Hand-over note: CO2 cleaning robot arm

I visited a supplier that builds closed cleaning cells for paint-line makers, who fit them into their own lines. It needs a six-axis robot arm that carries a CO2 snow jet over plastic parts before painting. Loosened dust and cold mist fill the booth.

What they asked for:

- 200 arms a year, at a works cost near EUR 40,000 each without the control cabinet.
- Payload 10 kg, cleaning head included, with its centre 200 mm in front of the mounting face.
- Wrist centre at least 1.9 m out from the turning axis, and at least 270 degrees of turn.
- The tool's mounting face must tilt at least 120 degrees from straight ahead, so that the jet gets behind edges.
- 111 degrees/s on the three main axes, and 415, 400 and 560 degrees/s on the three wrist axes.
- The jet returns to a spot within 2 mm.
- Nothing may hang round the hand and catch on parts, and the hand must never stop to unwind.
- Feet within 850 x 750 mm. Mass up to 700 kg, for the cell's floor frame.
- If control fails, a full-speed run to the end of travel must not break the arm.
- Any main motor can be changed in the booth with the arm left on.

What it connects to:

- The customer's cabinet holds the 400 V drives. Its cables end in a size 16 heavy-duty plug and an M23 plug with 12 contacts.
- Dry air for keeping the housings clean comes in a 12 mm hose, at 0.1 bar at most.
- Liquid CO2 at 60 bar, air at 8 bar and a 24 V valve cable come from the cell in a conduit 65.4 mm across. The jet uses about 18 kg of CO2 an hour.

We are a machine shop that works with a sand foundry. We have no machine to grind or lap gear teeth, and fitters' hours are short.

---

**1. What the arm must hold**

I estimate 60 kg for the lower arm, 55 kg for elbow and forearm, and 15 kg for the wrist. The links are 1,000 and 1,220 mm. With the lower arm 75 degrees forward and the forearm level, the wrist is 1,000 x sin 75 + 1,220 = 2,186 mm out. At 1.9 m the elbow is still well bent, so daily work stays away from the stretched end.

**2. Elbow drive in the turret**

A gearbox and motor at the elbow would be simplest. They weigh 19.5 + 9.5 kg and would add 29 x 9.81 x 0.97 = 276 Nm to the shoulder. I put them in the turret instead, in line behind the shoulder drive. A hollow shaft passes through the shoulder reducer to a 90 mm crank, and a rod inside the lower arm turns a second crank at the elbow.

This parallelogram also splits the gravity load:

- Shoulder: 9.81 x (60 x 0.48 + 80 x 0.97) = 1,040 Nm, against 1,840 Nm rated.
- Elbow: 9.81 x (55 x 0.4 + 15 x 1.22 + 10 x 1.57) = 550 Nm, against 920 Nm rated.

The price is that the arm cannot straighten fully. At 72.5 degrees from square the crank's lever is 27 mm, and the 1,200 Nm peak puts 44 kN in the rod. The rod is sized for 50 kN.

**3. Main gearing**

Each main axis has a spur pair ahead of a hollow cycloidal reducer. At turn and shoulder the reducer's own bearings carry the link, which saves a separate slewing ring. Turn and shoulder share one reducer size for cost.

| Axis | Ratio | Motor speed at 111 degrees/s | Motor limit |
|---|---|---|---|
| Turn | 192 | 3,550 rpm | 5,000 |
| Shoulder | 161 | 2,970 rpm | 3,000 |
| Elbow | 159 | 2,950 rpm | 3,000 |

The turn axis has no gravity load. Its 590 J at full speed means 2 x 590 / 1.94² = 314 kg m², which 2,000 Nm brings to speed in 0.3 s.

**4. A hand with the hoses inside**

An ordinary hinged hand needs hose loops outside it, with slack for every turn. Both are ruled out. I use a hollow wrist with two oblique joints, geared to turn against each other. Each lies 35 degrees off the centre line, so the tilt reaches 4 x 35 = 140 degrees. At 30 degrees it would only just touch 120, at the very end of its travel.

The bore is 50 mm, and plastic liners leave 43 mm clear of the teeth. A rotary union for CO2, air and the valve's current sits in the innermost sleeve. That sleeve turns one to one with the tool, so the hoses beyond it turn as a whole and never wind up.

The payload asks 98 N x 0.347 m x 2 sin 35 = 39 Nm of the bend joint, against 45 Nm rated. The three 400 W gearmotors stand in the elbow housing, near the elbow axis, and drive through 699 mm steel tubes. The aluminium forearm outgrows the steel by about 11e-6 x 800 x 40 = 0.35 mm over 40 K, so each pinion's bearing can slide 0.5 mm.

**5. Stopping a runaway**

Polyurethane blocks stop the turn, the shoulder, and the angle between lower arm and forearm.

- Turn: a pad of 1.7 kN/mm gives 32 mm, at 55 kN. At 223 mm radius that is 12.3 kNm, or about 7 kN sideways on each of the four M20 floor anchors.
- Shoulder: a block of 1.26 kN/mm gives 45 mm, at about 56 kN. The reducer is estimated to see 8.9 of its 9.8 kNm. The arm's screws hold 12 x 55 kN x 0.15 x 0.098 m = 9.7 kNm by friction. That is only 9% above an estimate, so the torque must be measured in the stop test before release.
- Elbow: each crank has its own buffers, so the rod carries only the difference.

**6. Castings, and where weight matters**

Base, turntable and turret are ductile iron, because their weight lies near the turning axis. Lower arm, elbow and forearm are A356 aluminium. Iron would weigh 2.6 times as much, and each kilogram at the elbow costs the shoulder 9.5 Nm. Welded boxes would need many fitter's hours, and metal dies do not pay at 200 a year. Cored sand castings suit both the volume and the cost aim.

**7. Keeping dust out and cables in**

Cables rise through the turn axis, then through the crank shaft, the lower arm and the elbow shaft. Dry air follows the same way and leaves by a 0.05 bar valve beyond the wrist motors. This valve has no head, and in a through thread it would have nothing to tighten against, so its thread ends on a shoulder 14 mm deep. Covers close on 2 mm rubber, squeezed to 1.6 mm. The drive cover is drawn on by eight tie rods from the turret's back wall, so its face has no screws to collect dirt. All three main motors come out behind it.

CO2, air and the valve cable run outside the arms in the conduit, held by three clamps. From the last clamp a narrower conduit leads them into the forearm's wrist end. A capillary of 0.5 mm bore carries liquid CO2 to the nozzle's mouth, where it turns to snow inside a jacket of air.

**Making**

- Sand cast and milled: base, turntable, turret, gear cases, arms, covers. They need draft, cores with openings, and stock on machined faces.
- Turned and hobbed in 16MnCr5: spur gears. Flanks are cut to final size before hardening, since we cannot grind them.
- Turned and milled in 42CrMo4: the wrist's bevel rims, induction-hardened. Shims in 0.01 mm steps set their play.
- Turned from 6061: wrist shells, anodised, and collar, painted. Both halves of the middle shell are one part number.
- Cut from plate or sheet: rod, cranks, head bracket, panels, gaskets.
- Bought: reducers, motors, bearings, seals, rotary union, valve, buffers, connectors.

**Assembly and service**

1. Screw neck and stop block to the base. Add the turn reducer with the turntable.
2. Build the turret with the shoulder and elbow drives, and set it on. Lower the turn motor in over the shelf.
3. Bolt on the lower arm, then fit crank, elbow housing, second crank and rod.
4. Build the wrist on the bench and bolt it to the forearm. Fit the wrist motors one by one, then bolt the forearm to the elbow.
5. Line the cut edges beside the cables with rubber edging. Fit the head and the harness, then close the covers. Fit clamps and conduit.
6. Lift the whole robot by the four M16 lifting threads in the base and anchor it. They lie below its centre of gravity, so on slings it can roll over: it needs a rigid lifting frame, bolted to them and hooked above that point. The frame's height and strength have still to be worked out.

**Check against the brief**

- Payload: to be tested. At the bend joint it leaves 6 of 45 Nm for the wrist's own weight and for speeding up, and the roll motor also takes the bend drive's reaction; shoulder and elbow hold it on estimated masses. The wrist motors' loads over a working cycle must be calculated before release.
- Reach: 2,186 mm with the travels as modelled, open until they are cut for the runaway stop. The cut must leave 43 degrees of forward lean with the forearm level: 1,000 x sin 43 + 1,220 = 1,902 mm. Turn: met, 300 degrees. Tilt: met, 140 degrees.
- Main axis speeds: to be tested under load. They lie within the motors' limits, but by only 1 to 2% at shoulder and elbow, whose motors are rated at 2,000 rpm. Their makers must state the torque left at 3,000.
- Wrist speeds: to be tested. One axis at a time they need up to 2,970 rpm. Bend and spin motors also turn with the roll, so all three top speeds together need up to (415 + 560) / 6 x 73 / 17 x 7 = 4,885 rpm. Motors that allow this must be confirmed before they are ordered.
- Return within 2 mm: to be tested. Wrist play is estimated at 7 minutes, about 1.2 mm at the nozzle, 590 mm in front of the wrist's centre. The main axes' play comes on top and must be added up. Unlapped, hardened teeth may add to it.
- No unwinding: met, wrist and union turn endlessly. Nothing to catch on parts: met as far as the mounting face, but missed beyond it. The head's own short hoses lie open there and can catch, so they need a cover on the head bracket.
- Feet: met, 750 x 660 mm. Mass: met, 634 kg by design.
- Runaway stop: missed for the forearm. Its buffers act only against the lower arm, and let it fold to 71.5 degrees from square. Its centre line is then 1,000 x cos 71.5 = 317 mm from the shoulder's axis, inside the turret's 322 mm half width. So even with the lower arm upright only the controller keeps it off the turret, and leaned forward off the floor. The buffers must end the fold before the turret, and limit switches must cut the drives' power without the controller, with travels cut to leave the brakes room above the floor. That braking distance has still to be worked out. Elsewhere to be tested. The cranks may slip slightly on their shafts, so the elbow's zero must be set again afterwards.
- Motor change: missed for safety. All three main motors come out behind the drive cover with the arm left on, but it must be propped first, since each brake comes out with its motor. A forgotten prop drops the arm on the fitter, so both gear cases need a lock for the large wheel that bars a motor screw until it is set. How the lock passes the oil-tight case, and how it frees the screw, has still to be worked out.
- CO2 flow and housing pressure: to be tested.
- Connections: met in size, with a size 16 socket, an M23 socket with 12 contacts, a 12 mm air fitting and clamps bored 65.4 mm. The customer has yet to agree the pin layout.
- Cost: not costed. Quotes and fitters' hours must be summed against EUR 40,000 before release. Sand castings, the shared reducer and repeated parts serve it.

Weak spots: the hoses bend on about 55 mm in the wrist and wear, so they are changed with the union. One carries CO2 at 60 bar, so a flexing test must set the change date. An excess-flow valve comes with the arm, for the cell's end of the CO2 hose, and shuts at 50 kg an hour. The jet uses 18. By bore and length against the capillary's, both lengths counted in bores, a hose torn off at the wrist would pass about 18 x (3 / 0.5)² x √(308 / 1,471) = 300. A smaller leak gets past the valve and can fill the closed booth, so the cell must shut off the CO2 before anyone goes in, and needs a CO2 alarm that shows when the air is safe. Liquid shut in between the cell's valve and the arm's can burst the hose as it warms, so a relief valve that opens below the hose's 100 bar must sit between them. Two cables pass close to cut edges. Since motor leads carry 400 V, these edges are rounded to 1 mm and lined with rubber edging before the harness goes in.

**An arm that can still fall or strike**

The model that follows still lacks the earlier end to the forearm's fold, the limit switches with their cut travels, the locks for the large wheels, the cover for the head's hoses and the lifting frame. The lifting frame must be ready before the first lift; all the others, the hoses' flexing test and every check named above as due before release hold it up. The model doesn't show the rounded and lined edges beside the cables, the excess-flow valve or the relief valve either, but every arm must have them.

design.py (build123d, millimetres) builds the pieces and their assembly, and ends with product, the parts list, where each made piece names the folder of its shop programs. Its other words: bodies: what moves as one, the first standing still; joins: how the copies of a body hold; joints: a tree, each at 0 in the pose drawn; loops: pins that close a linkage; couples: gears, screws, belts and cables; order: each copy with the way it comes from, and how far; show: about six seconds of the product at work; stands: false if it is held, hung or bolted down; mounted: what a wall, door or bench holds; yearly: how many are made in a year; spec: the ratings, loads, sizes and flows of such a product; turn: leaves its place by turning; drives: what moves each axis; tools: tool points with their payload; harnesses: wires and cables with their ends, holds and runs, cut to length; tolerances: datums, sizes and fits that matter, by piece. Part 1 of 6:

FILE: design.py
"""Six-axis hollow-wrist robot with a CO2 cleaning head."""

import functools
import math

from build123d import *


def sin(degrees):
    return math.sin(math.radians(degrees))


def cos(degrees):
    return math.cos(math.radians(degrees))


def tan(degrees):
    return math.tan(math.radians(degrees))


def polar(radius, angle, centre=(0, 0)):
    return (centre[0] + radius * cos(angle), centre[1] + radius * sin(angle))


def circle_of(count, radius, start=0, centre=(0, 0)):
    return [polar(radius, start + 360 * k / count, centre) for k in range(count)]


def grid_of(xs, ys):
    return [(x, y) for x in xs for y in ys]


# Outlines are lists of corners, (radius, height) on round pieces. A third number breaks the corner: a chamfer if positive, a round if negative.

# ---- Links and pose
SHOULDER_HEIGHT = 630
LOWER_ARM = 1000
FOREARM = 1220  # elbow axis to the middle of the wrist
OBLIQUE = 35  # each bend joint against the centre line; the wrist tilts four times this
OBLIQUE_LEG = 79  # along an oblique axis, from the centre line to where the two axes meet
HALF_WRIST = OBLIQUE_LEG * cos(OBLIQUE)
FLANGE_OUT = 82  # second crossing to the tool face
CRANK_RADIUS, CRANK_LEAD, CRANK_STOP = 90, 2.5, 74  # the cranks lead the forearm, so that they work 72.5 degrees to each side of square
BASE_TURN, DROOP, ROLL, BEND, SPIN = 30, 35, 105, 20, -105
TURN_LIMIT, LEAN_FORWARD, LEAN_BACK, RAISE_LIMIT, DROOP_LIMIT = 150, 75, 70, 25, 70

# ---- Fits, on the radius
TIGHT = 0.01
PRESS = 0.04
PLAY = 0.02
RING_PLAY = 0.06
DOWEL_TRAVEL = 2  # a dowel that only clocks a piece stands in a slot so much longer than wide
SPIGOT = 0.08
SEAL_GAP = 0.25  # between a rotary seal's carrier and its track
LEAD_IN = 0.8  # chamfer at the mouth of a milled seat
NIP = 0.4  # a presser flange stands so far off its housing, so that its screws clamp even two rings that are each 0.12 narrow
SHIM = 0.5  # nominal; each shim is picked from a set in steps of 0.01 when its mesh is set
ZERO_MARK = (3, 3)  # a hole on each side of every axis' seam; a two-pin gauge lines them up to set the revolution counter
DRAFT = 2
LIFT_THREAD, LIFT_SEAT = 16, 38  # in the turret for eye bolts DIN 580, 700 kg each, in the base for the lifting frame's screws only; plugs take their place in service
GASKET, GASKET_GAP = 2, 1.6  # rubber sheet, free and squeezed; it keeps the purge air in

# ---- Cycloidal reducers: heights count from the output face
BIG_BORE, BIG_OUTPUT, BIG_PILOT, BIG_RIM = 50, 125, 142, 172
BIG_FLANGE, BIG_SEAT, BIG_LENGTH, BIG_INPUT = 40, 70, 100, 112
BIG_CASE_SCREWS = circle_of(12, 158, 15)
BIG_OUTPUT_SCREWS = circle_of(12, 98, 15)
BIG_OUTPUT_DOWELS = circle_of(2, 98, 90)
BIG_INPUT_SCREWS = circle_of(6, 64)
BIG_INPUT_RIM = 75
SMALL_BORE, SMALL_OUTPUT, SMALL_PILOT, SMALL_RIM = 36, 86, 99.5, 125
SMALL_SEAT, SMALL_FLANGE, SMALL_LENGTH, SMALL_INPUT = 20, 44, 66, 74
SMALL_CASE_HOLES = circle_of(8, 115)
SMALL_CASE_SCREWS = SMALL_CASE_HOLES[1:]
SMALL_OUTPUT_SCREWS = circle_of(16, 70)
SMALL_INPUT_SCREWS = circle_of(6, 50)
SMALL_INPUT_RIM = 60
OUTPUT_PILOT = 11  # the recess in an output's face is so much wider than its bore
INPUT_ROOM = 5  # the fast parts' bores are so much wider than the output's

# ---- Main motors, and their spur stages: module, pinion teeth, wheel teeth, face width
MOTOR_SQUARES = {"turn": 100, "shoulder": 130, "elbow": 130}
MOTOR_PILOTS = {"turn": 95, "shoulder": 110, "elbow": 110}
MOTOR_CIRCLES = {"turn": 115, "shoulder": 145, "elbow": 145}
MOTOR_SEALS, MOTOR_SEAL_DEPTH = {"turn": 100, "shoulder": 115.6, "elbow": 115.6}, 1.5  # the recess for the O-ring round a motor's pilot
MOTOR_FLANGE, SHAFT_LENGTHS = 12, {"turn": 45, "shoulder": 50, "elbow": 40}
MOTOR_LENGTHS = {"turn": 205, "shoulder": 220, "elbow": 160}
MOTOR_SHAFTS = {"turn": 24, "shoulder": 24, "elbow": 19}
KEYS = {24: (8, 3), 19: (6, 2.5), 14: (5, 2)}  # DIN 6885: width, and height above the shaft
STAGES = {"turn": (1.5, 32, 176, 20), "shoulder": (1.5, 46, 212, 24), "elbow": (1.25, 30, 130, 16), "wrist": (1.5, 17, 73, 10)}
CENTRES = {name: module * (pinion + wheel) / 2 for name, (module, pinion, wheel, _) in STAGES.items()}
BACKLASH, WRIST_BACKLASH = 0.06, 0.015
PINION_HUB, PINION_AT = 14, {"turn": 28, "shoulder": 24, "elbow": 19}  # from the motor's flange to the teeth
TURN_MOTOR_ASIDE = -20  # about axis 1: the motor stands clear of the elbow's drive, and lifts out through the drive cover's opening
TURN_MOTOR_AT, SHOULDER_MOTOR_AT, ELBOW_MOTOR_AT = polar(CENTRES["turn"], TURN_MOTOR_ASIDE - 90), (-CENTRES["shoulder"], 0), (CENTRES["elbow"], 0)
TURN_MOTOR_SCREWS = circle_of(4, MOTOR_CIRCLES["turn"] / 2, 45 + TURN_MOTOR_ASIDE, TURN_MOTOR_AT)
SHOULDER_MOTOR_SCREWS, ELBOW_MOTOR_SCREWS = (circle_of(4, MOTOR_CIRCLES[axis] / 2, 45, at) for axis, at in (("shoulder", SHOULDER_MOTOR_AT), ("elbow", ELBOW_MOTOR_AT)))
SOCKET_HEIGHT, SOCKET_BACK, SOCKET_SIDE = 18, 22, 19

# ---- Base: footprint 750 x 660, the connector box toward +X
BASE_HEIGHT, BASE_RADIUS, BASE_WALL, BASE_DECK, BASE_BORE = 160, 258, 18, 22, 150
FOOT_RADIUS, FOOT_HEIGHT, RIB_HEIGHT = 55, 34, 132
LEG_POCKET = [(200, -86), (280, -86, -30), (515, 0, -32), (280, 86, -30), (200, 86)]  # between a leg's two ribs
FEET = grid_of((-320, 320), (-275, 275))
BASE_LIFTS = grid_of((-254, 254), (-218, 218))  # one in each leg, for the whole robot in a rigid lifting frame; on slings it can roll over
BASE_PORT = (-111, 150)  # angle and height of the M8 hole in the deck's edge
BOX_FACE, BOX_HALF, BOX_HEIGHT = 330, 125, 138
WINDOW_AT, WINDOW = (0, 70), (170, 76)
CONNECTOR_PLATE = (206, 112, 4)
CONNECTOR_SCREWS = grid_of((-94, 0, 94), (WINDOW_AT[1] - 47, WINDOW_AT[1] + 47))
POWER_AT, SIGNAL_AT, PURGE_AT = (-26, 70), (50, 88), (62, 54)
POWER_CUTOUT = (86, 36)
POWER_SCREWS = grid_of((POWER_AT[0] - 51.5, POWER_AT[0] + 51.5), (POWER_AT[1] - 16, POWER_AT[1] + 16))
LEDGE, LEDGE_DEPTH, FLOOR_PLATE = 12, 14, 6  # the plate bulges 0.5 under the purge's 0.1 bar
FLOOR_SCREWS = [*(polar(BASE_RADIUS - LEDGE, a) for a in range(30, 331, 15)),
                *((x, side * y) for side in (-1, 1) for x, y in ((264, BOX_HALF - LEDGE), (BOX_FACE - 16, BOX_HALF - 16), (BOX_FACE - LEDGE, 36)))]
BASE_POST, EARTH_AT = (175, 0), (185, -50)

# ---- Neck and turntable: heights from the floor
NECK_TOP, NECK_FOOT, TURN_OUTPUT = 245, BASE_HEIGHT + 16, 190
NECK_SCREWS = circle_of(16, 194, 11.25)
NECK_POCKETS, NECK_POCKET = circle_of(16, 199), (22, 26)  # between the screws' flutes: diameter, depth
TURN_TUBE = (37, 40, BASE_HEIGHT, 356)  # bore, radius, from, to
NECK = [(TURN_TUBE[0], BASE_HEIGHT - 8, 2), (BASE_BORE - SPIGOT, BASE_HEIGHT - 8, 1), (BASE_BORE - SPIGOT, BASE_HEIGHT), (206, BASE_HEIGHT, 1), (206, NECK_FOOT, 1), (200, NECK_FOOT), (192, NECK_TOP, 1),
        (176, NECK_TOP, 1), (176, TURN_OUTPUT + 3), (BIG_OUTPUT, TURN_OUTPUT + 3, 0.5), (BIG_OUTPUT, TURN_OUTPUT), (TURN_TUBE[1], TURN_OUTPUT, 1), (TURN_TUBE[1], BASE_HEIGHT), (TURN_TUBE[0], BASE_HEIGHT)]
SKIRT_BOTTOM, SKIRT_RADIUS, TABLE_UNDER, TABLE_TOP, TABLE_RADIUS, TABLE_CEILING = NECK_TOP + 4, 189, 330, 350, 250, 326
TABLE_SCREWS = circle_of(12, 226, 15)
TABLE_DOWELS, TABLE_POST = circle_of(2, 226, 60), (76, -30)
TABLE_DOWEL_DEPTH = 13  # the first dowel locates the turret, and the second clocks it
GEAR_ROOM, FILLER_AT, FILLER_LENGTH = 137, (120, 311), 62  # the turn gear's filler opens in the skirt, on the far side, at the oil's level
NECK_DRAIN, DRAIN_HEIGHT, DRAIN_BORE, DRAIN_LENGTH = (0, 61), 174, 14.5, 140  # its drain leads down from the reducer's bore and out on the far side
# At full speed and reach, links and drive bring 590 J to the stop of axis 1; with the motor's peak torque behind them a pad gives 32 mm, at 55 kN
STOP_RADIUS, STOP_HEIGHT, DOG_HALF, DOG_DROP, DOG_LENGTH = 223, 243, 20, 82, 66
DOG_FINGER = (44, 36, 26)  # the dog's end, which reaches down beside the neck: length, width, drop
PAD, PAD_PIN, PAD_ANGLE = (50, 50, 63), (10, 18), 23  # each pad's face lies on a radius, so far from the block's middle: the dog meets it squarely
STOP_FOOT, STOP_SEAT, STOP_WIDTH, STOP_CIRCLE, STOP_POST = 56, 28, 44, 230, (208, 256, 108)  # the foot is an arc, with the screws sunk in it; the post's inner and outer faces, and its height
STOP_SCREWS = [polar(STOP_CIRCLE, a) for a in (-25, -13, 13, 25)]
STOP_DOWELS = [polar(STOP_CIRCLE, a) for a in (-19, 19)]
STOP_DOWEL_HOLE = 12.1  # the dowels take shear only: they are tight in the base and slide into the block

# ---- Turret and drive cover: about the shoulder, Y along axis 2
HOUSING_HALF, HOUSING_BOTTOM, HOUSING_EAVE, HOUSING_RIDGE = 322, -266, 214, 366
HOUSING_BACK, HOUSING_RIM, HOUSING_WALL, RIM_WIDTH = 100, -130, 10, 38
TURRET_FOOT, TURRET_FLANGE, THROAT = TABLE_TOP - SHOULDER_HEIGHT, 18, 214
SHELF, SHELF_EDGE, SHELF_THICK, LIP = -142, -292, 10, 12
SHOULDER_OUTPUT = 160
CASE_SEAT = SHOULDER_OUTPUT - BIG_SEAT
GEAR_PAD, GEAR_FLOOR, GEAR_FACE, GEAR_RADIUS, GEAR_LOBE = 56, 20, 0, 184, 82
GUARD_RADIUS, GUARD_END = 190, 148
SHOULDER_CASE_SCREWS = [*(polar(GEAR_RADIUS - 10, a) for a in (0, 60, 120, 228, 312)), *(polar(72, a, SHOULDER_MOTOR_AT) for a in (100, 180, 260))]
SHOULDER_DOWELS = [polar(GEAR_RADIUS - 10, a) for a in (90, 330)]
SHOULDER_DOWEL_DEPTH = 16  # the first dowel locates the gear case, and the second clocks it
FLANGE_PORTS = (-95, -77)  # angles of the two M8 holes in the flange's edge
TURRET_LIFTS, LIFT_FACE, LIFT_DEPTH = grid_of((-80, 80), (17,)), 303, 30  # in the roof, over the centre of gravity of the turret with its drives
# Arm, payload and drive bring 460 J to the shoulder's stop; with gravity and the motor's peak torque behind them a buffer gives 45 mm, at 56 kN, and the reducer sees 8.9 of its 9.8 kNm
SHOULDER_BUFFER, BUFFER_PLATE, BUFFER_RADIUS, BUFFER_Y = (90, 40, 100), 10, 245, HOUSING_BACK + 26
SHOULDER_BUFFERS, BUFFER_SCREWS = grid_of((-BUFFER_RADIUS, BUFFER_RADIUS), (BUFFER_Y,)), grid_of((-16, 16), (0,))
LUG_TOP, LUG_THICK, LUG_END, LUG_ROOT = -SHOULDER_BUFFER[2] - BUFFER_PLATE, 36, 296, HOUSING_BACK + 2  # the buffers stand on two lugs of the back wall, their faces level with axis 2
DOG_RADII, DOG_Y, DOG_WALL, OVERTRAVEL = (197, 292), HOUSING_BACK + 6, 15, 1.5  # the dog is a ribbed sector on the lower arm
DOG_FLANKS = (LEAN_BACK + OVERTRAVEL, 180 - LEAN_FORWARD - OVERTRAVEL)
SHOULDER_FILLER, SHOULDER_DRAIN = polar(148, 115), polar(154, -90)
DRAIN_VALVES, DRAIN_FACE = [(-210, -212), (-245, -188)], HOUSING_BACK + 3  # hoses lead the shoulder's and the elbow's old oil out through the back wall
ELBOW_CASE_FOOT, ELBOW_CASE_STEP, ELBOW_CASE_FLOOR, ELBOW_CASE_FACE = GEAR_FACE + SMALL_SEAT - SMALL_FLANGE, -59, -74, -89
ELBOW_FILLER, ELBOW_DRAIN_ANGLE = polar(85, 105), -112.5
COVER_WALL, CREASE, UPPER_SLOPE, LOWER_SLOPE = 6, (-290, 54), 29, 4
COVER_EDGE, CREASE_RADIUS = 26, 40  # the round that runs all about the two flats, and the one between them
COVER_ROWS = [(HOUSING_RIM + 6, 3.5, 150, 0), (-300, 26, 290, 37)]  # y, inset, radius of the lower corners, drop of the roof
LIP_SWEEP = [(-268, SHELF + LIP + 1), (HOUSING_RIM + 6, 50)]  # y and z between which the lip sweeps up the cover's sides
LIP_SCREWS = grid_of((-204, -68, 68, 204), (-280,))
LIP_RIB = (9.5, 2.5, 85)  # each screw's boss runs out as a rib up the cover's face: radii at foot and tip, and height
# The cover's face is unbroken: tie rods draw it onto the rim's gasket from the turret's back wall
RIM_SCREWS = [(side * x, z) for side in (-1, 1) for x, z in ((132, 272), (268, 207), (299, 70), (299, -66))]
RIM_SCREW_SEAT, RIM_SCREW_FACE, BONDED_SEAL = HOUSING_BACK - 5, 18, (6.7, 11, 1)
TIE_ROD, COVER_BOSS = (6, 245), (20, 25)  # the boss's width and depth
COVER_RECESS_AT, COVER_RECESS = (180, 172), (96, 56, 1.5)  # in the upper flat

# ---- Lower arm: about axis 2, Z toward the elbow
ARM_Y, ARM_HALF, ARM_FRONT, ARM_REAR, ARM_WALL, ARM_EDGE, ARM_CORNER = 218, 66, -98, 115, 8, 28, 16
LOWER_HUB, UPPER_HUB, HUB_WALL = 182, 135, 180
ARM_DOWEL = BIG_OUTPUT_DOWELS[0]  # the output's pilot centres the arm, and one dowel clocks it
LOAD_RING = (85, 111, 5)  # radii and thickness; it spreads the 55 kN of each arm screw to 125 MPa on the casting
HATCH, HATCH_RIM, HATCH_FACE = 113, 130, 287
HATCH_SCREWS = circle_of(6, 121.5)
SHAFT_RADIUS, SHAFT_BORE, SEAT_RADIUS = 45, 25, 62.5  # bearings NCF2918 and 32918
ELBOW_BOSS, ELBOW_WALL, TAPER_FROM, TAPER_WIDTH, CUP_WIDTH, CUP_SHOULDER = 149, 18, 152, 23, 18, 13  # back to back, their load centres 57 apart
TAPER_TO, SEALING_DISC = TAPER_FROM + 2 * TAPER_WIDTH + CUP_SHOULDER, 0.5  # the crank draws the cones together over the disc that shuts their grease in, and a shim that sets their preload
GREASE_Y, GREASE_ANGLES = (TAPER_FROM + TAPER_TO) / 2, (128, 205)  # nipple and relief valve lead to the room between the cones
TAPER_BOSS, SHOULDER_BORE = TAPER_TO - 4, 116
STEADY_FROM, STEADY_WIDTH, STEADY_BOSS, SHAFT_BODY = 175, 22, 210, 47.5  # the crank's seal sits outboard of this bearing, which so runs in the shoulder's oil
SEAL_COVER_SCREWS = circle_of(6, 72)
CRANK_Y, CRANK_THICK, CRANK_HUB, CRANK_HALF = TAPER_TO + SEALING_DISC + SHIM, 22, 51, 26
ROD_Y, ROD_THICK, ROD_WIDTH, ROD_BELLY, ROD_EYE = CRANK_Y + CRANK_THICK + 1, 30, 22, 36, 32
CRANK_SCREWS = circle_of(9, 35, 20)
CRANK_DOWELS = circle_of(3, 35)
CRANK_DOWEL_HOLE, CRANK_DOWEL_ZONE = 8.04, 0.015  # the dowels are tight in the shaft and slide into the crank, 8 D7; both sets of holes are bored within this zone of their places
# Each crank stops on buffers of its own, of 27 kNm a radian, so the rod carries only the difference. With the 190 J of forearm and drive, gravity and the motor's peak torque,
# both come to rest at 81 degrees under 3.3 kNm, with less than 50 kN in the rod
CRANK_BUFFERS = {"drive": (133, 70), "elbow": (100, 40)}  # radius of the middle, and length
CRANK_BUFFER, CRANK_BUFFER_Y, BUFFER_PIN_AT = (40, 50), 182, 12  # their section; each lies on a ledge, against a lug, with a pin so far from its back
CRANK_LUGS = {"drive": [(111, 0), (175, 0), (175, 34), (100, 34)], "elbow": [(60, 0), (130, 0), (130, 44), (45, 36)]}  # along the buffer's radius, and behind its back
CRANK_FAN, CRANK_DOG, CRANK_BOSS = 33, 28, 10  # half the angle between a crank's flanks; how far its dog and the boss for its pin's screw stand below it
CRANK_DOGS = {"drive": 114, "elbow": 78}  # where the dogs begin: outside the arm screws, and outside the bearings' boss
PANEL_AT, PANEL, PANEL_OPENING, PANEL_Y = (4, 715), (136, 320, 3), (96, 270), 151
PANEL_SCREWS = grid_of((-58, 58), (-145, 0, 145))
SLOT_AT, SLOT, SLOT_FACE, SLOT_PLATE = (0, ROD_Y + ROD_THICK / 2), (70, 36), LOWER_ARM + UPPER_HUB + 1, (104, 48, 3)  # the rod's way in
SLOT_SCREWS = grid_of((-43, 43), (0,))
ARM_POSTS = [(-62, 270), (-62, 760)]
ARM_EARTH, LOAD_RING_TOP = polar(98, 180), HUB_WALL + LOAD_RING[2]
HOSE = 65.4
HOLDER_HALF, HOLDER_HEIGHT, HOLDER_WIDTH, HOLDER_PITCH, HOLDER_LUG = 60, 46, 44, 96, 24
ARM_HOLDER = (118, 765)

# ---- Elbow housing and forearm: about the elbow, Z toward the wrist, X up
DOME_RADIUS, DOME_AT, DOME_TILT, DOME_CUT, DOME_WALL, DOME_OPENING = 154, -18, 22, 35, 5, 130
BARREL_RADIUS, BARREL_END, BARREL_WALL, BARREL_FLANGE, BARREL_BORE = 144, 230, 6, 14, 101
WAIST = [(4.5, 45), (2, 90), (0.5, 150)]  # how much the barrel swells toward the ball, and where
DOME_SCREWS = circle_of(6, 139)
SHAFT_SEAT, SHAFT_FLANGE, SHAFT_RECESS = 122, 14, 86
SHAFT_BOSS = 98  # radius of the boss behind the shaft's seat, which carries the seat's thickness round the recess into the shell
SHAFT_SCREWS, SHAFT_THREADS = (circle_of(12, 66, start) for start in (0, CRANK_LEAD))
ELBOW_HOLDER = (155, -27, 50)  # radius, angle about the forearm, place along it
BULKHEAD_RADIUS, BULKHEAD_THICK, BULKHEAD_PILOT = 119, 13, 3  # it lies in the forearm, and pilots that in the elbow housing
BULKHEAD_AT = BARREL_END - BULKHEAD_PILOT
LEDGE_FACE, LEDGE_END, LEDGE_BORE = BULKHEAD_AT + BULKHEAD_THICK, BARREL_END + 32, 97  # the forearm's flange behind it
BULKHEAD_SCREWS = circle_of(6, 110)
STRAP, STRAP_AT, STRAP_BEND = (32, 241, 3), (-10, -30), 3  # the cable bracket behind the bulkhead: width, length, thickness
STRAP_FOOT, STRAP_SCREWS, STRAP_SLOT, STRAP_SLOTS = 32, grid_of((-22,), (-8, 8)), (10, 5), (8, 20)
FOREARM_SCREWS = [polar(109, a) for a in range(135, 406, 30)]  # each in line with the dome's opening
TUBE_ANGLES = {"roll": 30, "bend": 90, "spin": 150}
TUBES = [polar(CENTRES["wrist"], a) for a in TUBE_ANGLES.values()]
GEARMOTOR_SQUARE, GEARMOTOR_LENGTH, GEARHEAD, GEARHEAD_SHAFT, GEARMOTOR_CIRCLE = 58, 130, (50, 60), (14, 30), 63  # 58 frame
GEARMOTOR_FLANGE = 8
GEARMOTOR_TURNS = {"roll": -30, "bend": -90, "spin": 210}
GEARMOTOR_SCREWS = [spot for axis, at in zip(TUBE_ANGLES, TUBES) for spot in circle_of(4, GEARMOTOR_CIRCLE / 2, 45 + GEARMOTOR_TURNS[axis], at)]
MOTOR_RELIEFS = [GEARMOTOR_SCREWS[0], GEARMOTOR_SCREWS[-1]]  # in the elbow housing's flange, for the motors' outermost corners
FOREARM_ROWS = [(BARREL_END, 144, 143), (430, 123, 118), (630, 105, 88), (830, 94, 56), (1010, 88, 24)]  # z, radius, depth of the near half
FOREARM_WALL, FOREARM_FLANGE = 6, 14
TROUGH = (45, 100, -67, 19)  # half width, half depth, centre at the collar, slope
FOREARM_HOLDER = (-90, 647)
FOREARM_PORT = (112, -113, 475)  # the plugged hole in the near side: radius, angle, place along the forearm
PRY_SLOT, PRY_ANGLE = (36, 6, 5), -137  # in the elbow housing's joint face: length, width, depth
OUTLET_AT = (141, BARREL_END + 21)  # the purge air's way out, on the far side

# ---- Collar: about the wrist's first crossing, Z toward the tool
WRIST_AT = FOREARM - HALF_WRIST
COLLAR_RADIUS, COLLAR_FRONT, COLLAR_WEB, COLLAR_BACK, PLATE_BACK, RING_FRONT = 94, -62, -87, -126, -138, -53
FOREARM_END = WRIST_AT + PLATE_BACK
RING_PILOT = 2  # the roll and flange bearings stand so far out of their seats, and centre the rings that clamp them
COLLAR_FACE = COLLAR_FRONT - RING_PILOT
WRIST_SCREWS = circle_of(6, 87.5)
RING_SCREWS, WRIST_SCREW_SEAT = circle_of(6, 87.5, 30), -118
PLATE_SCREWS = [polar(76, a) for a in (60, 120, 270)]
COLLAR_DOWELS = [polar(76, a) for a in (205, 335)]
COLLAR_DOWEL_HOLE = 6.03  # the dowels are tight in the collar and slide into gear plate and forearm
GEAR_BACKS = {"roll": -99, "bend": -111, "spin": -123}
TIP_BEARING = (8, 12, 8)  # HK0808
TIP_SEAT = 11.97  # 12 R7, the seat of a drawn cup in light metal
PINION_FLOAT = 0.5  # room behind each pinion's bearing, which slides in its seat as the warm forearm outgrows the drive tubes
PINION_END, TUBE_PIN, TUBE_FRONT = -198, -182, -166
TUBE_BACK = BULKHEAD_AT + GEARHEAD[1] + 3
TUBE_CLAMP, CLAMP_SCREW_AT, CLAMP_AT, ACCESS_RADIUS = (40, 15), 14.5, TUBE_BACK + 12, 135  # a plugged hole leads to each clamp's screw
TUBE_LENGTH = round(WRIST_AT + TUBE_FRONT - TUBE_BACK)
ROLL_SCREWS = circle_of(8, 63, 22.5)
ROLL_HUB, ROLL_BOSS, ROLL_PILOT, ROLL_PIN_AT = 52.5, 57, 57, -83

# ---- Hollow wrist: heights on the oblique pieces count along the oblique axis
WRIST_BORE, SLEEVE, JOINT_RADIUS, SHELL_RADIUS, BELLY_RADIUS = 25, 32.5, 79, 81, 82.5
JOINT_FLOOR, JOINT_SEAM, JOINT_RING, JOINT_POCKET, GROOVE_FLOOR = 9, 19, 73, -24, 41.3
JOINT_NECK = (13, 50)  # how far the joint's cylinder runs back on the short side and on the long one
JOINT_CIRCLE, JOINT_SCREW_SEAT = 68, -3  # eight M4 screws draw each joint ring onto its bearing with 36 kN, and two dowels take the bevel's torque
JOINT_SCREWS = [polar(JOINT_CIRCLE, side * a) for side in (-1, 1) for a in range(23, 180, 46)]
JOINT_DOWELS = circle_of(2, JOINT_CIRCLE, 90)
JOINT_DOWEL_HOLE = 4.03  # the dowels are tight in the ring and slide into the housing
WRIST_DOWEL_ZONE = 0.025  # the dowel holes of joints and collar lie within this zone of their places
JOINT_NOTCHES = {"inner": [at for at in JOINT_SCREWS if at[0] > 0], "outer": [at for at in JOINT_SCREWS if at[0] > -JOINT_CIRCLE / 2]}  # counterbores that leave through the shell end in a notch
JOINT_NOTCH_FLOOR = -30
LINER_BORE, LINER_WAIST, LINER_RADIUS, LINER_LEG, LINER_SEAL, LINER_FOOT, LINER_SCREW = 21.5, 23.6, 24.5, 30, 4, 5, [(52.5, 0)]
SPIGOT_SCREWS = circle_of(6, 46.5, 30)
SPLIT_SCREWS, SPLIT_DOWELS, SPLIT_GRIP = [(-10, 62), (-37, 60)], grid_of((-58,), (-42, 42)), 10
NOSE_FACE, NOSE_RADIUS = 62, 56
NOSE_SEAM = NOSE_FACE - RING_PILOT
NOSE_SCREWS = circle_of(6, 49.5)
NOSE_SEAL, NOSE_GROOVE = (105, 1.5), (2, 0.8)  # the O-ring that keeps the grease in behind the nose ring, and its groove: width, depth
FLANGE_SCREWS = circle_of(6, 30.3, 30)
TOOL_SCREWS, TOOL_DOWEL = circle_of(6, 43.5), [polar(43.5, 30)]  # tool face: pilot 100 h7, six M6, dowel 6 H7
# Bevel rims: teeth, and the half angle of the pitch cone. The bend ring's is over 90, so its face is 10 degrees concave
BEND_TEETH = (36, 50)
BEND_CONE = math.degrees(math.atan2(sin(OBLIQUE), BEND_TEETH[1] / BEND_TEETH[0] - cos(OBLIQUE)))
SLEEVE_BEVEL, RING_BEVEL = (BEND_TEETH[0], BEND_CONE), (BEND_TEETH[1], 180 - OBLIQUE - BEND_CONE)
END_BEVEL, MIDDLE_BEVEL, JOINT_BEVEL = (24, 90 - OBLIQUE / 2), (24, 90 - OBLIQUE), (48, 90 - OBLIQUE)
BEVEL_TIP, BEVEL_ROOT, BEVEL_BACKLASH = 0.75, -1, 0.003

# ---- Rotary union, about the wrist's first crossing. The spin sleeve turns one to one with the tool, by roll and spin together, at every bend:
# the lines from the union's rotor to the head so turn as a whole, and those in the conduit stand still
SLEEVE_BACK, UNION_BACK, UNION_FRONT, UNION_FLOOR = COLLAR_BACK - 9, -145, -50, -64
UNION_FLANGE, UNION_CORE, UNION_HEAD = (34, 2.5), 19.5, 22.5  # the flange's radius and thickness; radii of the stator
UNION_WELL = (17.5, -136)  # radius and floor of the recess in which the supply's ports lie
UNION_SCREWS = circle_of(4, 29, 45)
UNION_LUG = (23.5, 6, 6.2)  # its slot in the hose guide: centre of the round end, width, depth

# ---- Cleaning head: about the tool face, Z out of it, X up
BRACKET_THICK, BRACKET_SIDE, BRACKET_BEND, BRACKET_HALF, BRACKET_DISC = 8, -58, 12, 44, 53
BRACKET_LEG = [(BRACKET_HALF, BRACKET_THICK + BRACKET_BEND), (BRACKET_HALF, 62, -60), (34, 104, -60), (30, 212, -130), (-66, 408, -20), (-150, 383, -12), (-58, 205, -150), (-BRACKET_HALF, 104, -60),
               (-BRACKET_HALF, BRACKET_THICK + BRACKET_BEND)]
BRACKET_WINDOWS = [((-9, 146), (-15, 198), 46), ((-37, 255), (-42, 266), 48), ((-70, 331), (-78, 348), 46)]  # centres of the ends, and width
BRACKET_POST = (0, 52)
HEAD_TILT, HEAD_AT = -30, (-160, 335)
BLOCK, BLOCK_CORNER = (108, 60, 136), 10
BLOCK_SCREWS = grid_of((42,), (-54, 18))
BLOCK_POCKET, PORT_SIDE = (98, 126, 31), -15  # the far side is pocketed for weight, and the ports lie toward the near one
JET_AT, AIR_AT, CO2_AT, NOZZLE_LENGTH = 46, 20, -26, 86
NOZZLE_NECK, NOZZLE_HEAD, NOZZLE_TIP = (15, 26), (23, 38, 68), 12  # radii, and lengths from the block
ORIFICE_SEAT, PORT_BORE, NOZZLE_THROAT, NOZZLE_MOUTH = 38, 10.5, (4, 30), (5.2, 8)  # the nozzle's throat and Laval cone: diameter, depth
CAPILLARY, CAPILLARY_BACK, AIR_ROOM, PORT_SEAL = (1.6, 0.5), ORIFICE_SEAT + 2 - BLOCK[0] // 2, 52, 1.5
CAPILLARY_LENGTH = BLOCK[0] // 2 + NOZZLE_LENGTH - CAPILLARY_BACK


# ================ Sketches and features that many pieces share

ON_TOP, HANGING = (Align.CENTER, Align.CENTER, Align.MIN), (Align.CENTER, Align.CENTER, Align.MAX)
FLIP = Rot(180, 0, 0)


def level(z):
    return Plane.XY.offset(z)


def upright(y):
    """The XZ plane moved to y; it faces -Y."""
    return Plane.XZ.offset(-y)


def moved(spots, by):
    return [(x + by[0], y + by[1]) for x, y in spots]


def broken(corners):
    """An outline with its corners broken, as (x, y, radius of the arc that ends there); a left turn has a positive radius."""
    points = []
    for before, here, after in zip(corners[-1:] + corners[:-1], corners, corners[1:] + corners[:1]):
        if len(here) == 2:
            points.append((*here, 0))
            continue
        corner, size = Vector(here[:2]), here[2]
        back, on = ((Vector(other[:2]) - corner).normalized() for other in (before, after))
        leg = size if size > 0 else -size / tan(back.get_angle(on) / 2)
        first, second = corner + back * leg, corner + on * leg
        points += [(first.X, first.Y, 0), (second.X, second.Y, 0 if size > 0 else math.copysign(size, on.cross(back).Z))]
    return points


def outline(corners, plane=Plane.XZ):
    points = broken(corners)
    with BuildSketch(plane) as sketch:
        with BuildLine():
            for start, end in zip(points[-1:] + points[:-1], points):
                if end[2]:
                    RadiusArc(start[:2], end[:2], -end[2])
                else:
                    Line(start[:2], end[:2])
        make_face()
    return sketch.sketch


def rounded(plane, at, size, radius):
    with BuildSketch(plane) as sketch, Locations(at):
        RectangleRounded(size[0], size[1], radius)
    return sketch.sketch


def pear(plane, radius, lobe_at, lobe):
    """A circle and a smaller one on the X axis, joined by their tangents."""
    angle = math.degrees(math.acos((radius - lobe) / lobe_at[0]))
    side = math.copysign(1, lobe_at[0])
    with BuildSketch(plane) as sketch:
        with BuildLine():
            ThreePointArc(polar(radius, angle), (-side * radius, 0), polar(radius, -angle))
            ThreePointArc(polar(lobe, angle, lobe_at), (lobe_at[0] + side * lobe, 0), polar(lobe, -angle, lobe_at))
            for a in (angle, -angle):
                Line(polar(radius, a), polar(lobe, a, lobe_at))
        make_face()
    return sketch.sketch


def sector(plane, inner, outer, start, end, corner):
    """Part of a ring, between two angles."""
    with BuildSketch(plane) as sketch:
        with BuildLine():
            for radius in (inner, outer):
                CenterArc((0, 0), radius, start, end - start)
            for angle in (start, end):
                Line(polar(inner, angle), polar(outer, angle))
        make_face()
        fillet(sketch.vertices(), corner)
    return sketch.sketch


def band(inner, outer, bottom, top, edge=0.5):
    return [(inner, bottom, edge), (outer, bottom, edge), (outer, top, edge), (inner, top, edge)]


def seal_groove(radius, z):
    """The groove for a rotary seal, on an outline that runs upward."""
    return [(radius, z - 1.35), (radius - 1.5, z - 1.35), (radius - 1.5, z + 1.35), (radius, z + 1.35)]


def holes(plane, spots, diameter, depth, counterbore=None):
    """Holes that go depth into the plane's face, or out of it if negative; counterbore is (diameter, depth)."""
    with Locations(plane), Locations(*spots):
        for across, deep in [(diameter, abs(depth)), *([counterbore] if counterbore else [])]:
            Cylinder(across / 2, deep, align=HANGING if depth > 0 else ON_TOP, mode=Mode.SUBTRACT)


def dowel_slot(floor, at, toward, diameter):
    """The floor of a clocking dowel's slot, which points at the dowel or pilot that locates the piece."""
    with BuildSketch(floor, mode=Mode.PRIVATE) as slot, Locations(at):
        SlotOverall(diameter + DOWEL_TRAVEL, diameter, rotation=math.degrees(math.atan2(toward[1] - at[1], toward[0] - at[0])))
    return slot.sketch


def lead_in(plane, spots, diameter, side=1, size=LEAD_IN):
    """Chamfers the mouths of holes in the plane's face, or with side -1 in its back."""
    with Locations(plane), Locations(*spots), Locations(Rot(90 - 90 * side, 0, 0)):
        Cone(diameter / 2 - 1, diameter / 2 + size, size + 1, align=HANGING, mode=Mode.SUBTRACT)


def radial(radius, angle, z, aside=0):
    """A plane that looks away from the Z axis."""
    return Plane((*polar(radius, angle, polar(aside, angle + 90)), z), x_dir=(0, 0, 1), z_dir=(*polar(1, angle), 0))


def round_shoulder(radius, angle, y):
    """A plane that looks away from axis 2."""
    (x, z), (u, w) = polar(radius, angle), polar(1, angle)
    return Plane((x, y, z), x_dir=(0, 1, 0), z_dir=(u, 0, w))


def zero_marks(*planes):
    for plane in planes:
        holes(plane.offset(1), [(0, 0)], ZERO_MARK[0], ZERO_MARK[1] + 1)


def countersunk(plane, spots, screw, depth):
    """Clearance holes for ISO 10642 screws."""
    holes(plane, spots, screw + 0.5, depth)
    with Locations(plane.offset(1)), Locations(*spots):
        Cone(0, 1.12 * screw + 1, 1.12 * screw + 1, align=HANGING, mode=Mode.SUBTRACT)


def motor_seat(axis, plane, at, diameter, depth):
    """The hole for a main motor's pinion, with the seats for its pilot and its O-ring."""
    holes(plane, [at], diameter, depth, (MOTOR_PILOTS[axis], 5))
    holes(plane, [at], MOTOR_SEALS[axis], MOTOR_SEAL_DEPTH)
    lead_in(plane.offset(-MOTOR_SEAL_DEPTH), [at], MOTOR_PILOTS[axis], size=LEAD_IN / 2)


def tip_radius(module, teeth):
    return module * (teeth + 2) / 2


def spur_outline(plane, module, teeth, bore, backlash):
    """A 20 degree involute spur gear with a tooth on +X."""
    pitch = module * teeth / 2
    base, root, tip = pitch * cos(20), pitch - 1.25 * module, pitch + module
    involute = lambda radius: math.degrees(math.tan(math.acos(base / radius)) - math.acos(base / radius))
    half = lambda radius: 90 / teeth - math.degrees(backlash / 2 / pitch) + involute(pitch) - involute(max(radius, base))
    foot, edges = max(base, root), []
    for k in range(teeth):
        flank = lambda radius, side, tooth=k: polar(radius, 360 * tooth / teeth + side * half(radius))
        for side in (-1, 1):
            edges.append(Edge.make_spline([Vector(flank(foot + (tip - foot) * (step / 5) ** 1.5, side)) for step in range(6)]))
            if root < foot:
                edges.append(Edge.make_line(flank(root, side), flank(foot, side)))
        edges += [Edge.make_line(flank(tip, -1), flank(tip, 1)), Edge.make_line(flank(root, 1), flank(root, -1, k + 1))]
    return plane * Face(Wire(edges), [Wire.make_circle(bore)])


def spur_gear(blank, module, teeth, backlash=BACKLASH):
    """A turned blank with teeth on its largest diameter."""
    tip = tip_radius(module, teeth)
    rim = tip - 2.25 * module - 0.1
    bottom, top = sorted(corner[1] for corner in blank if corner[0] == tip)
    revolve(outline([(rim, *rest) if radius == tip else (radius, *rest) for radius, *rest in blank]))
    extrude(spur_outline(level(bottom), module, teeth, rim, backlash), top - bottom, dir=(0, 0, 1))


def bevel_angle(bevel, modules):
    """The cone that lies so many modules above a bevel rim's pitch cone."""
    teeth, cone = bevel
    return cone + math.degrees(modules * 2 * sin(cone) / teeth)


def bevel_tip(bevel, radius, apex=0, facing=1):
    """The corner of a blank on the tip cone; facing is the way along Z that the teeth point."""
    return (radius, apex - facing * radius / tan(bevel_angle(bevel, BEVEL_TIP)))


def bevel_ray(bevel, modules, side):
    """The line from the apex along one flank of the gap on +X, a spherical involute; the teeth point to +Z."""
    teeth, cone = bevel
    base = math.asin(sin(cone) * cos(20))
    involute = lambda angle: math.degrees(math.acos(cos(angle) / math.cos(base)) / math.sin(base) - math.acos(math.tan(base) / tan(angle)))
    angle = bevel_angle(bevel, modules)
    half = (90 + math.degrees(BEVEL_BACKLASH)) / teeth + involute(angle) - involute(cone)
    return Vector(*polar(sin(angle), side * half), -cos(angle))


def bevel_gaps(bevel, inner, outer, apex=0, facing=1):
    """The tooth gaps of a bevel rim between two radii."""
    teeth, cone = bevel
    pitch_line = Vector(sin(cone), 0, -cos(cone))
    sections = []
    for distance in ((inner - 2.5) / sin(cone), (outer + 2.5) / sin(cone)):
        left, right = ([ray * (distance / ray.dot(pitch_line)) for ray in (bevel_ray(bevel, m, side) for m in (BEVEL_ROOT, 0, 1))] for side in (-1, 1))
        sections.append(Wire([Edge.make_three_point_arc(*left), Edge.make_line(left[2], right[2]), Edge.make_three_point_arc(*right[::-1]), Edge.make_line(right[0], left[0])]))
    gap = Solid.make_loft(sections, ruled=True)
    return [Pos(0, 0, apex) * Rot(90 - 90 * facing, 0, 360 * k / teeth) * gap for k in range(teeth)]


# ================ Base, neck and turntable
# A casting's skin and room are its shape as poured, with stock on the faces that are machined.

BOX_PLANE, BASE_PORT_PLANE = Plane.YZ.offset(BOX_FACE), radial(BASE_RADIUS - 4, *BASE_PORT)


def base_plan(inset, z):
    with BuildSketch(level(z)) as sketch:
        Circle(BASE_RADIUS - inset)
        Rectangle(BOX_FACE - inset, 2 * (BOX_HALF - inset), align=(Align.MIN, Align.CENTER))
        fillet([v for v in sketch.vertices() if v.X > 0], 16)
    return sketch.sketch


@functools.cache
def base_skin():
    """With the core's prints above, below and behind the connector box."""
    reach = math.hypot(*FEET[0])
    with BuildPart() as leg:
        extrude(pear(level(-3), 200, (reach, 0), FOOT_RADIUS), RIB_HEIGHT + 10, taper=DRAFT)
        extrude(outline([(0, -3), (500, -3), (500, FOOT_HEIGHT + 6), (440, FOOT_HEIGHT + 6, -40), (260, RIB_HEIGHT, -40), (0, RIB_HEIGHT)]), 250, both=True, mode=Mode.INTERSECT)
        extrude(outline(LEG_POCKET, level(FOOT_HEIGHT)), RIB_HEIGHT, taper=-DRAFT, mode=Mode.SUBTRACT)
    with BuildPart() as base:
        revolve(outline([(0, -40), (198, -40), (200, -3), (BASE_RADIUS, -3), (BASE_RADIUS - 5, BASE_HEIGHT + 3, -6), (130, BASE_HEIGHT + 3), (128, BASE_HEIGHT + 30), (0, BASE_HEIGHT + 30)]))
        extrude(rounded(level(-3), (BOX_FACE + 40 - 100, 0), (200, 2 * BOX_HALF), 16), BOX_HEIGHT + 3, taper=DRAFT)
        for x, y in FEET:
            add(leg.part, rotation=(0, 0, math.degrees(math.atan2(y, x))))
    return base.part


def box_front(stock):
    return rounded(BOX_PLANE.offset(stock), WINDOW_AT, (2 * BOX_HALF + 4, 2 * BOX_HEIGHT), 10)


def base_room():
    with BuildPart() as room:
        revolve(outline([(0, -50), (BASE_RADIUS - BASE_WALL, -50), (BASE_RADIUS - BASE_WALL, -4), (BASE_RADIUS - BASE_WALL - 5, BASE_HEIGHT - BASE_DECK, -10), (BASE_BORE - 3, BASE_HEIGHT - BASE_DECK),
                         (BASE_BORE - 5, BASE_HEIGHT + 40), (0, BASE_HEIGHT + 40)]))
        extrude(rounded(level(-5), (BOX_FACE - BASE_WALL - 80, 0), (160, 2 * (BOX_HALF - BASE_WALL)), 10), BOX_HEIGHT - 8, taper=DRAFT)
        extrude(box_front(2), 48)
        extrude(rounded(BOX_PLANE.offset(2), WINDOW_AT, WINDOW, 12), -BASE_WALL - 8)
    return room.part


def make_base():
    with BuildPart() as base:
        add(base_skin())
        add(base_room(), mode=Mode.SUBTRACT)
        split(bisect_by=level(0))
        split(bisect_by=level(BASE_HEIGHT), keep=Keep.BOTTOM)
        extrude(box_front(0), 3, mode=Mode.SUBTRACT)
        holes(level(BASE_HEIGHT), [(0, 0)], 2 * BASE_BORE, BASE_DECK + 1)
        holes(level(BASE_HEIGHT), NECK_SCREWS, 12, BASE_DECK + 1)
        holes(level(BASE_HEIGHT), STOP_SCREWS, 16, 30)
        holes(level(BASE_HEIGHT), STOP_DOWELS, 12, 16)
        holes(BASE_PORT_PLANE, [(0, 0)], 8, 14)
        holes(level(FOOT_HEIGHT + 1), BASE_LIFTS, LIFT_THREAD, FOOT_HEIGHT + 1, (LIFT_SEAT, 3))
        holes(level(FOOT_HEIGHT + 1), FEET, 22, FOOT_HEIGHT + 1, (44, 3))
        extrude(base_plan(BASE_WALL - LEDGE, 0), LEDGE_DEPTH, mode=Mode.SUBTRACT)
        holes(level(LEDGE_DEPTH), FLOOR_SCREWS, 5, -14)
        holes(level(BASE_HEIGHT - BASE_DECK), [BASE_POST, EARTH_AT], 6, -14)
        holes(BOX_PLANE, CONNECTOR_SCREWS, 6, 15)
    return base.part


def make_floor_plate():
    with BuildPart() as plate:
        extrude(base_plan(BASE_WALL - LEDGE + 0.5, 0), FLOOR_PLATE)
        holes(level(FLOOR_PLATE), FLOOR_SCREWS, 5.5, FLOOR_PLATE)
    return plate.part


def make_connector_plate():
    thick = CONNECTOR_PLATE[2]
    with BuildPart() as plate:
        extrude(rounded(Plane.XY, WINDOW_AT, CONNECTOR_PLATE, 6), thick)
        extrude(rounded(Plane.XY, POWER_AT, POWER_CUTOUT, 3), thick, mode=Mode.SUBTRACT)
        holes(level(thick), CONNECTOR_SCREWS, 6.6, thick)
        holes(level(thick), POWER_SCREWS, 4, thick)
        holes(level(thick), [SIGNAL_AT, PURGE_AT], 20, thick)  # M20 x 1.5
    return plate.part


DRAIN_PLANE, NECK_MARK, TABLE_MARK = radial(206, 90, DRAIN_HEIGHT), radial(188, 90, NECK_TOP - 8), radial(SKIRT_RADIUS, 90, SKIRT_BOTTOM + 8)
FILLER_PLANE = radial(SKIRT_RADIUS + 3, *FILLER_AT)

def make_neck():
    with BuildPart() as neck:
        revolve(outline(NECK))
        holes(level(NECK_TOP), NECK_SCREWS, 13.5, NECK_TOP - BASE_HEIGHT, (20, NECK_TOP - NECK_FOOT + 1))
        holes(level(NECK_TOP), NECK_POCKETS, *NECK_POCKET)
        holes(level(TURN_OUTPUT), BIG_OUTPUT_SCREWS, 13.5, 40)
        holes(level(TURN_OUTPUT), [NECK_DRAIN], DRAIN_BORE - 1, TURN_OUTPUT - DRAIN_HEIGHT + 6)
        holes(DRAIN_PLANE, [(0, 0)], DRAIN_BORE, DRAIN_LENGTH, (16, 24))  # M16 x 1.5
        for floor, bore in ((DRAIN_PLANE.offset(-DRAIN_LENGTH), DRAIN_BORE), (Pos(*NECK_DRAIN, DRAIN_HEIGHT - 6), DRAIN_BORE - 1)):
            with Locations(floor):
                Cone(0, bore / 2, 0.3 * bore, align=HANGING, mode=Mode.SUBTRACT)
        zero_marks(NECK_MARK)
    return neck.part


TURN_CABLE_TUBE = band(TURN_TUBE[0], TURN_TUBE[1] + PRESS, 0, TURN_TUBE[3] - TURN_TUBE[2], 1)


def make_turn_cable_tube():
    with BuildPart() as tube:
        revolve(outline(TURN_CABLE_TUBE))
    return tube.part


STOP_FLANKS = [Plane((*polar(STOP_RADIUS, a), STOP_HEIGHT - BASE_HEIGHT), x_dir=(*polar(1, a), 0), z_dir=(*polar(1, a + math.copysign(90, a)), 0)).offset(-PAD[2]) for a in (-PAD_ANGLE, PAD_ANGLE)]
FLANK_FLOOR = STOP_HEIGHT - BASE_HEIGHT - PAD[1] / 2  # each pad lies on this step, which keeps it square on its pin


def stop_block_casting():
    seat = STOP_FLANKS[1].offset(6).origin
    flank = [(x, seat.Y + (x - seat.X) * tan(PAD_ANGLE), -6) for x in STOP_POST[:2]]
    with BuildPart() as block:
        with BuildSketch(level(-3)):
            SlotArc(Edge.make_three_point_arc(STOP_SCREWS[0], (STOP_CIRCLE, 0), STOP_SCREWS[-1]), STOP_WIDTH)
        extrude(amount=STOP_FOOT + 3, taper=DRAFT)
        extrude(outline([*((x, -y, corner) for x, y, corner in flank), *flank[::-1]], level(-3)), STOP_POST[2] + 3, taper=1.2)
    return block.part


def make_stop_block():
    with BuildPart() as block:
        add(stop_block_casting())
        split(bisect_by=Plane.XY)
        holes(level(STOP_POST[2]), STOP_SCREWS, 17.5, STOP_POST[2], (26, STOP_POST[2] - STOP_SEAT))
        holes(Plane.XY, STOP_DOWELS, STOP_DOWEL_HOLE, -17)
        for flank in STOP_FLANKS:
            with Locations(flank):
                Box(2 * PAD[0], PAD[1], 10, align=ON_TOP, mode=Mode.SUBTRACT)
            holes(flank, [(0, 0)], PAD_PIN[0], PAD_PIN[1] + 1)
    return block.part


@functools.cache
def turntable_casting():
    seat, low = TURN_OUTPUT + BIG_SEAT - 3, SKIRT_BOTTOM - 3
    with BuildPart() as table:
        revolve(outline([(41, TABLE_TOP + 3), (42, TABLE_CEILING), (GEAR_ROOM, TABLE_CEILING, -4), (BIG_PILOT - 3, seat), (172, seat, -3), (173, low), (SKIRT_RADIUS, low),
                         (SKIRT_RADIUS + 3, TABLE_UNDER, -10), (TABLE_RADIUS - 0.6, TABLE_UNDER, -4), (TABLE_RADIUS, TABLE_TOP - 2), (236, TABLE_TOP - 1), (235, TABLE_TOP + 3)]))
        extrude(rounded(Plane((0, 0, TABLE_UNDER + 2), z_dir=(0, 0, -1), x_dir=(1, 0, 0)), (DOG_LENGTH / 2 + 2 - TABLE_RADIUS, 0), (DOG_LENGTH, 2 * DOG_HALF + 4), 6), DOG_DROP, taper=DRAFT)
        extrude(rounded(Plane((0, 0, TABLE_UNDER + 2 - DOG_DROP), z_dir=(0, 0, -1), x_dir=(1, 0, 0)), (1 - STOP_RADIUS, 0), DOG_FINGER, 4), DOG_FINGER[2], taper=DRAFT)
        with Locations(level(TABLE_UNDER + 2)), Locations(*TURN_MOTOR_SCREWS[2:]):
            Cone(11, 13, 10, align=HANGING)
    return table.part


def make_turntable():
    top, seat = level(TABLE_TOP), level(TURN_OUTPUT + BIG_SEAT)
    with BuildPart() as table:
        add(turntable_casting())
        split(bisect_by=top, keep=Keep.BOTTOM)
        holes(level(SKIRT_BOTTOM), [(0, 0)], 2 * SKIRT_RADIUS + 8, 5)
        holes(seat, [(0, 0)], 2 * BIG_RIM + 8, 20)
        holes(seat, [(0, 0)], 2 * BIG_PILOT, BIG_SEAT - BIG_LENGTH - 2)
        holes(seat, BIG_CASE_SCREWS, 12, -28)
        holes(top, [(0, 0)], 90, 26, (100, 10))
        lead_in(top, [(0, 0)], 100)
        lead_in(seat, [(0, 0)], 2 * BIG_PILOT, -1)
        zero_marks(TABLE_MARK)
        motor_seat("turn", top, TURN_MOTOR_AT, 56, SHAFT_LENGTHS["turn"] + 6)
        holes(top, TURN_MOTOR_SCREWS, 8, 19)
        holes(FILLER_PLANE, [(0, 0)], DRAIN_BORE, FILLER_LENGTH, (16, 16))  # M16 x 1.5
        holes(top, TABLE_DOWELS, 10, 22)
        holes(top, [TABLE_POST], 6, 14)
        holes(level(TABLE_UNDER), TABLE_SCREWS, 11, TABLE_UNDER - TABLE_TOP, (18, 10))
    return table.part


# ================ Turret and drive cover

def housing_section(y, inset=0, corner=150, drop=0):
    half, eave, bottom = HOUSING_HALF - inset, HOUSING_EAVE - drop - 0.63 * inset, HOUSING_BOTTOM + inset
    return outline([(-half, bottom, inset - corner), (half, bottom, inset - corner), (half, eave, inset - 130), (0, HOUSING_RIDGE - drop - 1.1 * inset, inset - 480), (-half, eave, inset - 130)], upright(y))


def shelf_plan(plane, inset=0):
    half, edge = HOUSING_HALF - 9 - inset, SHELF_EDGE + inset
    return outline([(-half, HOUSING_RIM + 10), (16 - half, edge, inset - 110), (half - 16, edge, inset - 110), (half, HOUSING_RIM + 10)], plane)


def shelf_block(section):
    """The shelf under the drive cover: its plan, cut to a section in YZ."""
    with BuildPart() as shelf:
        extrude(shelf_plan(level(SHELF)), 50, both=True)
        extrude(outline(section, Plane.YZ), HOUSING_HALF, both=True, mode=Mode.INTERSECT)
    return shelf.part


def throat(radius, bottom, near_top, far_top):
    """The round part over the turntable; it is low on the far side, where the lower arm swings over it."""
    with BuildPart() as neck:
        revolve(outline([(0, bottom - 12), (radius, bottom), (radius, 0), (0, 0)]))
        extrude(outline([(-300, -400), (300, -400), (300, far_top - 7), (60, far_top + 3), (-80, near_top), (-300, near_top)], Plane.YZ), 300, both=True, mode=Mode.INTERSECT)
    return neck.part


@functools.cache
def turret_skin():
    with BuildPart() as turret:
        loft([housing_section(y, abs(y) * tan(DRAFT)) for y in (HOUSING_BACK, 0, HOUSING_RIM - 3)], ruled=True)
        fillet(turret.faces().sort_by(Axis.Y)[-1].edges(), 30)
        revolve(outline([(0, TURRET_FOOT - 14), (TABLE_RADIUS, TURRET_FOOT - 3), (TABLE_RADIUS, TURRET_FOOT + TURRET_FLANGE - 1, -3), (0, TURRET_FOOT + TURRET_FLANGE + 14)]))
        add(throat(THROAT + HOUSING_WALL, TURRET_FOOT + 10, SHELF - 2, -233))
        add(shelf_block([(0, SHELF + 9), (SHELF_EDGE - 1, SHELF + 2), (SHELF_EDGE - 1, SHELF - SHELF_THICK), (0, SHELF - SHELF_THICK - 9)]))
        revolve(outline([(BIG_RIM + 3, CASE_SEAT + 3), (GUARD_RADIUS + 2, CASE_SEAT + 3), (GUARD_RADIUS, GUARD_END, -4), (BIG_RIM + 6, GUARD_END, -4)], Plane.XY), Axis.Y)
        with BuildSketch(upright(HOUSING_BACK - 8)):
            with Locations((0, LUG_TOP - LUG_THICK / 2)):
                RectangleRounded(2 * LUG_END, LUG_THICK + 8, 5)
            Circle(GUARD_RADIUS - 8, mode=Mode.SUBTRACT)
        extrude(amount=HOUSING_BACK - 6 - GUARD_END, taper=DRAFT)
        with Locations(upright(DRAIN_FACE + 3)), Locations(*DRAIN_VALVES):
            Cone(16, 17, 10, align=ON_TOP)
    return turret.part


@functools.cache
def turret_room():
    with BuildPart() as room:
        loft([housing_section(y, HOUSING_WALL + abs(y) * tan(DRAFT)) for y in (HOUSING_BACK - HOUSING_WALL, 0, HOUSING_RIM + 16)], ruled=True)
        fillet(room.faces().sort_by(Axis.Y)[-1].edges(), 20)
        extrude(pear(upright(HOUSING_BACK), GEAR_RADIUS + 4, SHOULDER_MOTOR_AT, GEAR_LOBE + 4), HOUSING_BACK - GEAR_PAD + 3, taper=DRAFT, mode=Mode.SUBTRACT)
        with Locations(level(LIFT_FACE - LIFT_DEPTH - 10)), Locations(*TURRET_LIFTS):
            Cone(19, 27, 50, align=ON_TOP, mode=Mode.SUBTRACT)
        with BuildPart(mode=Mode.PRIVATE) as mouth:
            loft([housing_section(HOUSING_RIM + 20, RIM_WIDTH), housing_section(-THROAT - 20, RIM_WIDTH + 5)], ruled=True)
            split(bisect_by=level(SHELF + 2))
        add(mouth.part)
        add(throat(THROAT, TURRET_FOOT - 45, SHELF + 12, -233 - HOUSING_WALL))
        revolve(outline([(0, GEAR_PAD - 10), (BIG_PILOT - 3, GEAR_PAD - 10), (BIG_PILOT - 7, GUARD_END), (0, GUARD_END)], Plane.XY), Axis.Y)
    return room.part


SHOULDER_MARK_ANGLE = -62
TURRET_MARK = round_shoulder(GUARD_RADIUS, SHOULDER_MARK_ANGLE, GUARD_END - 10)
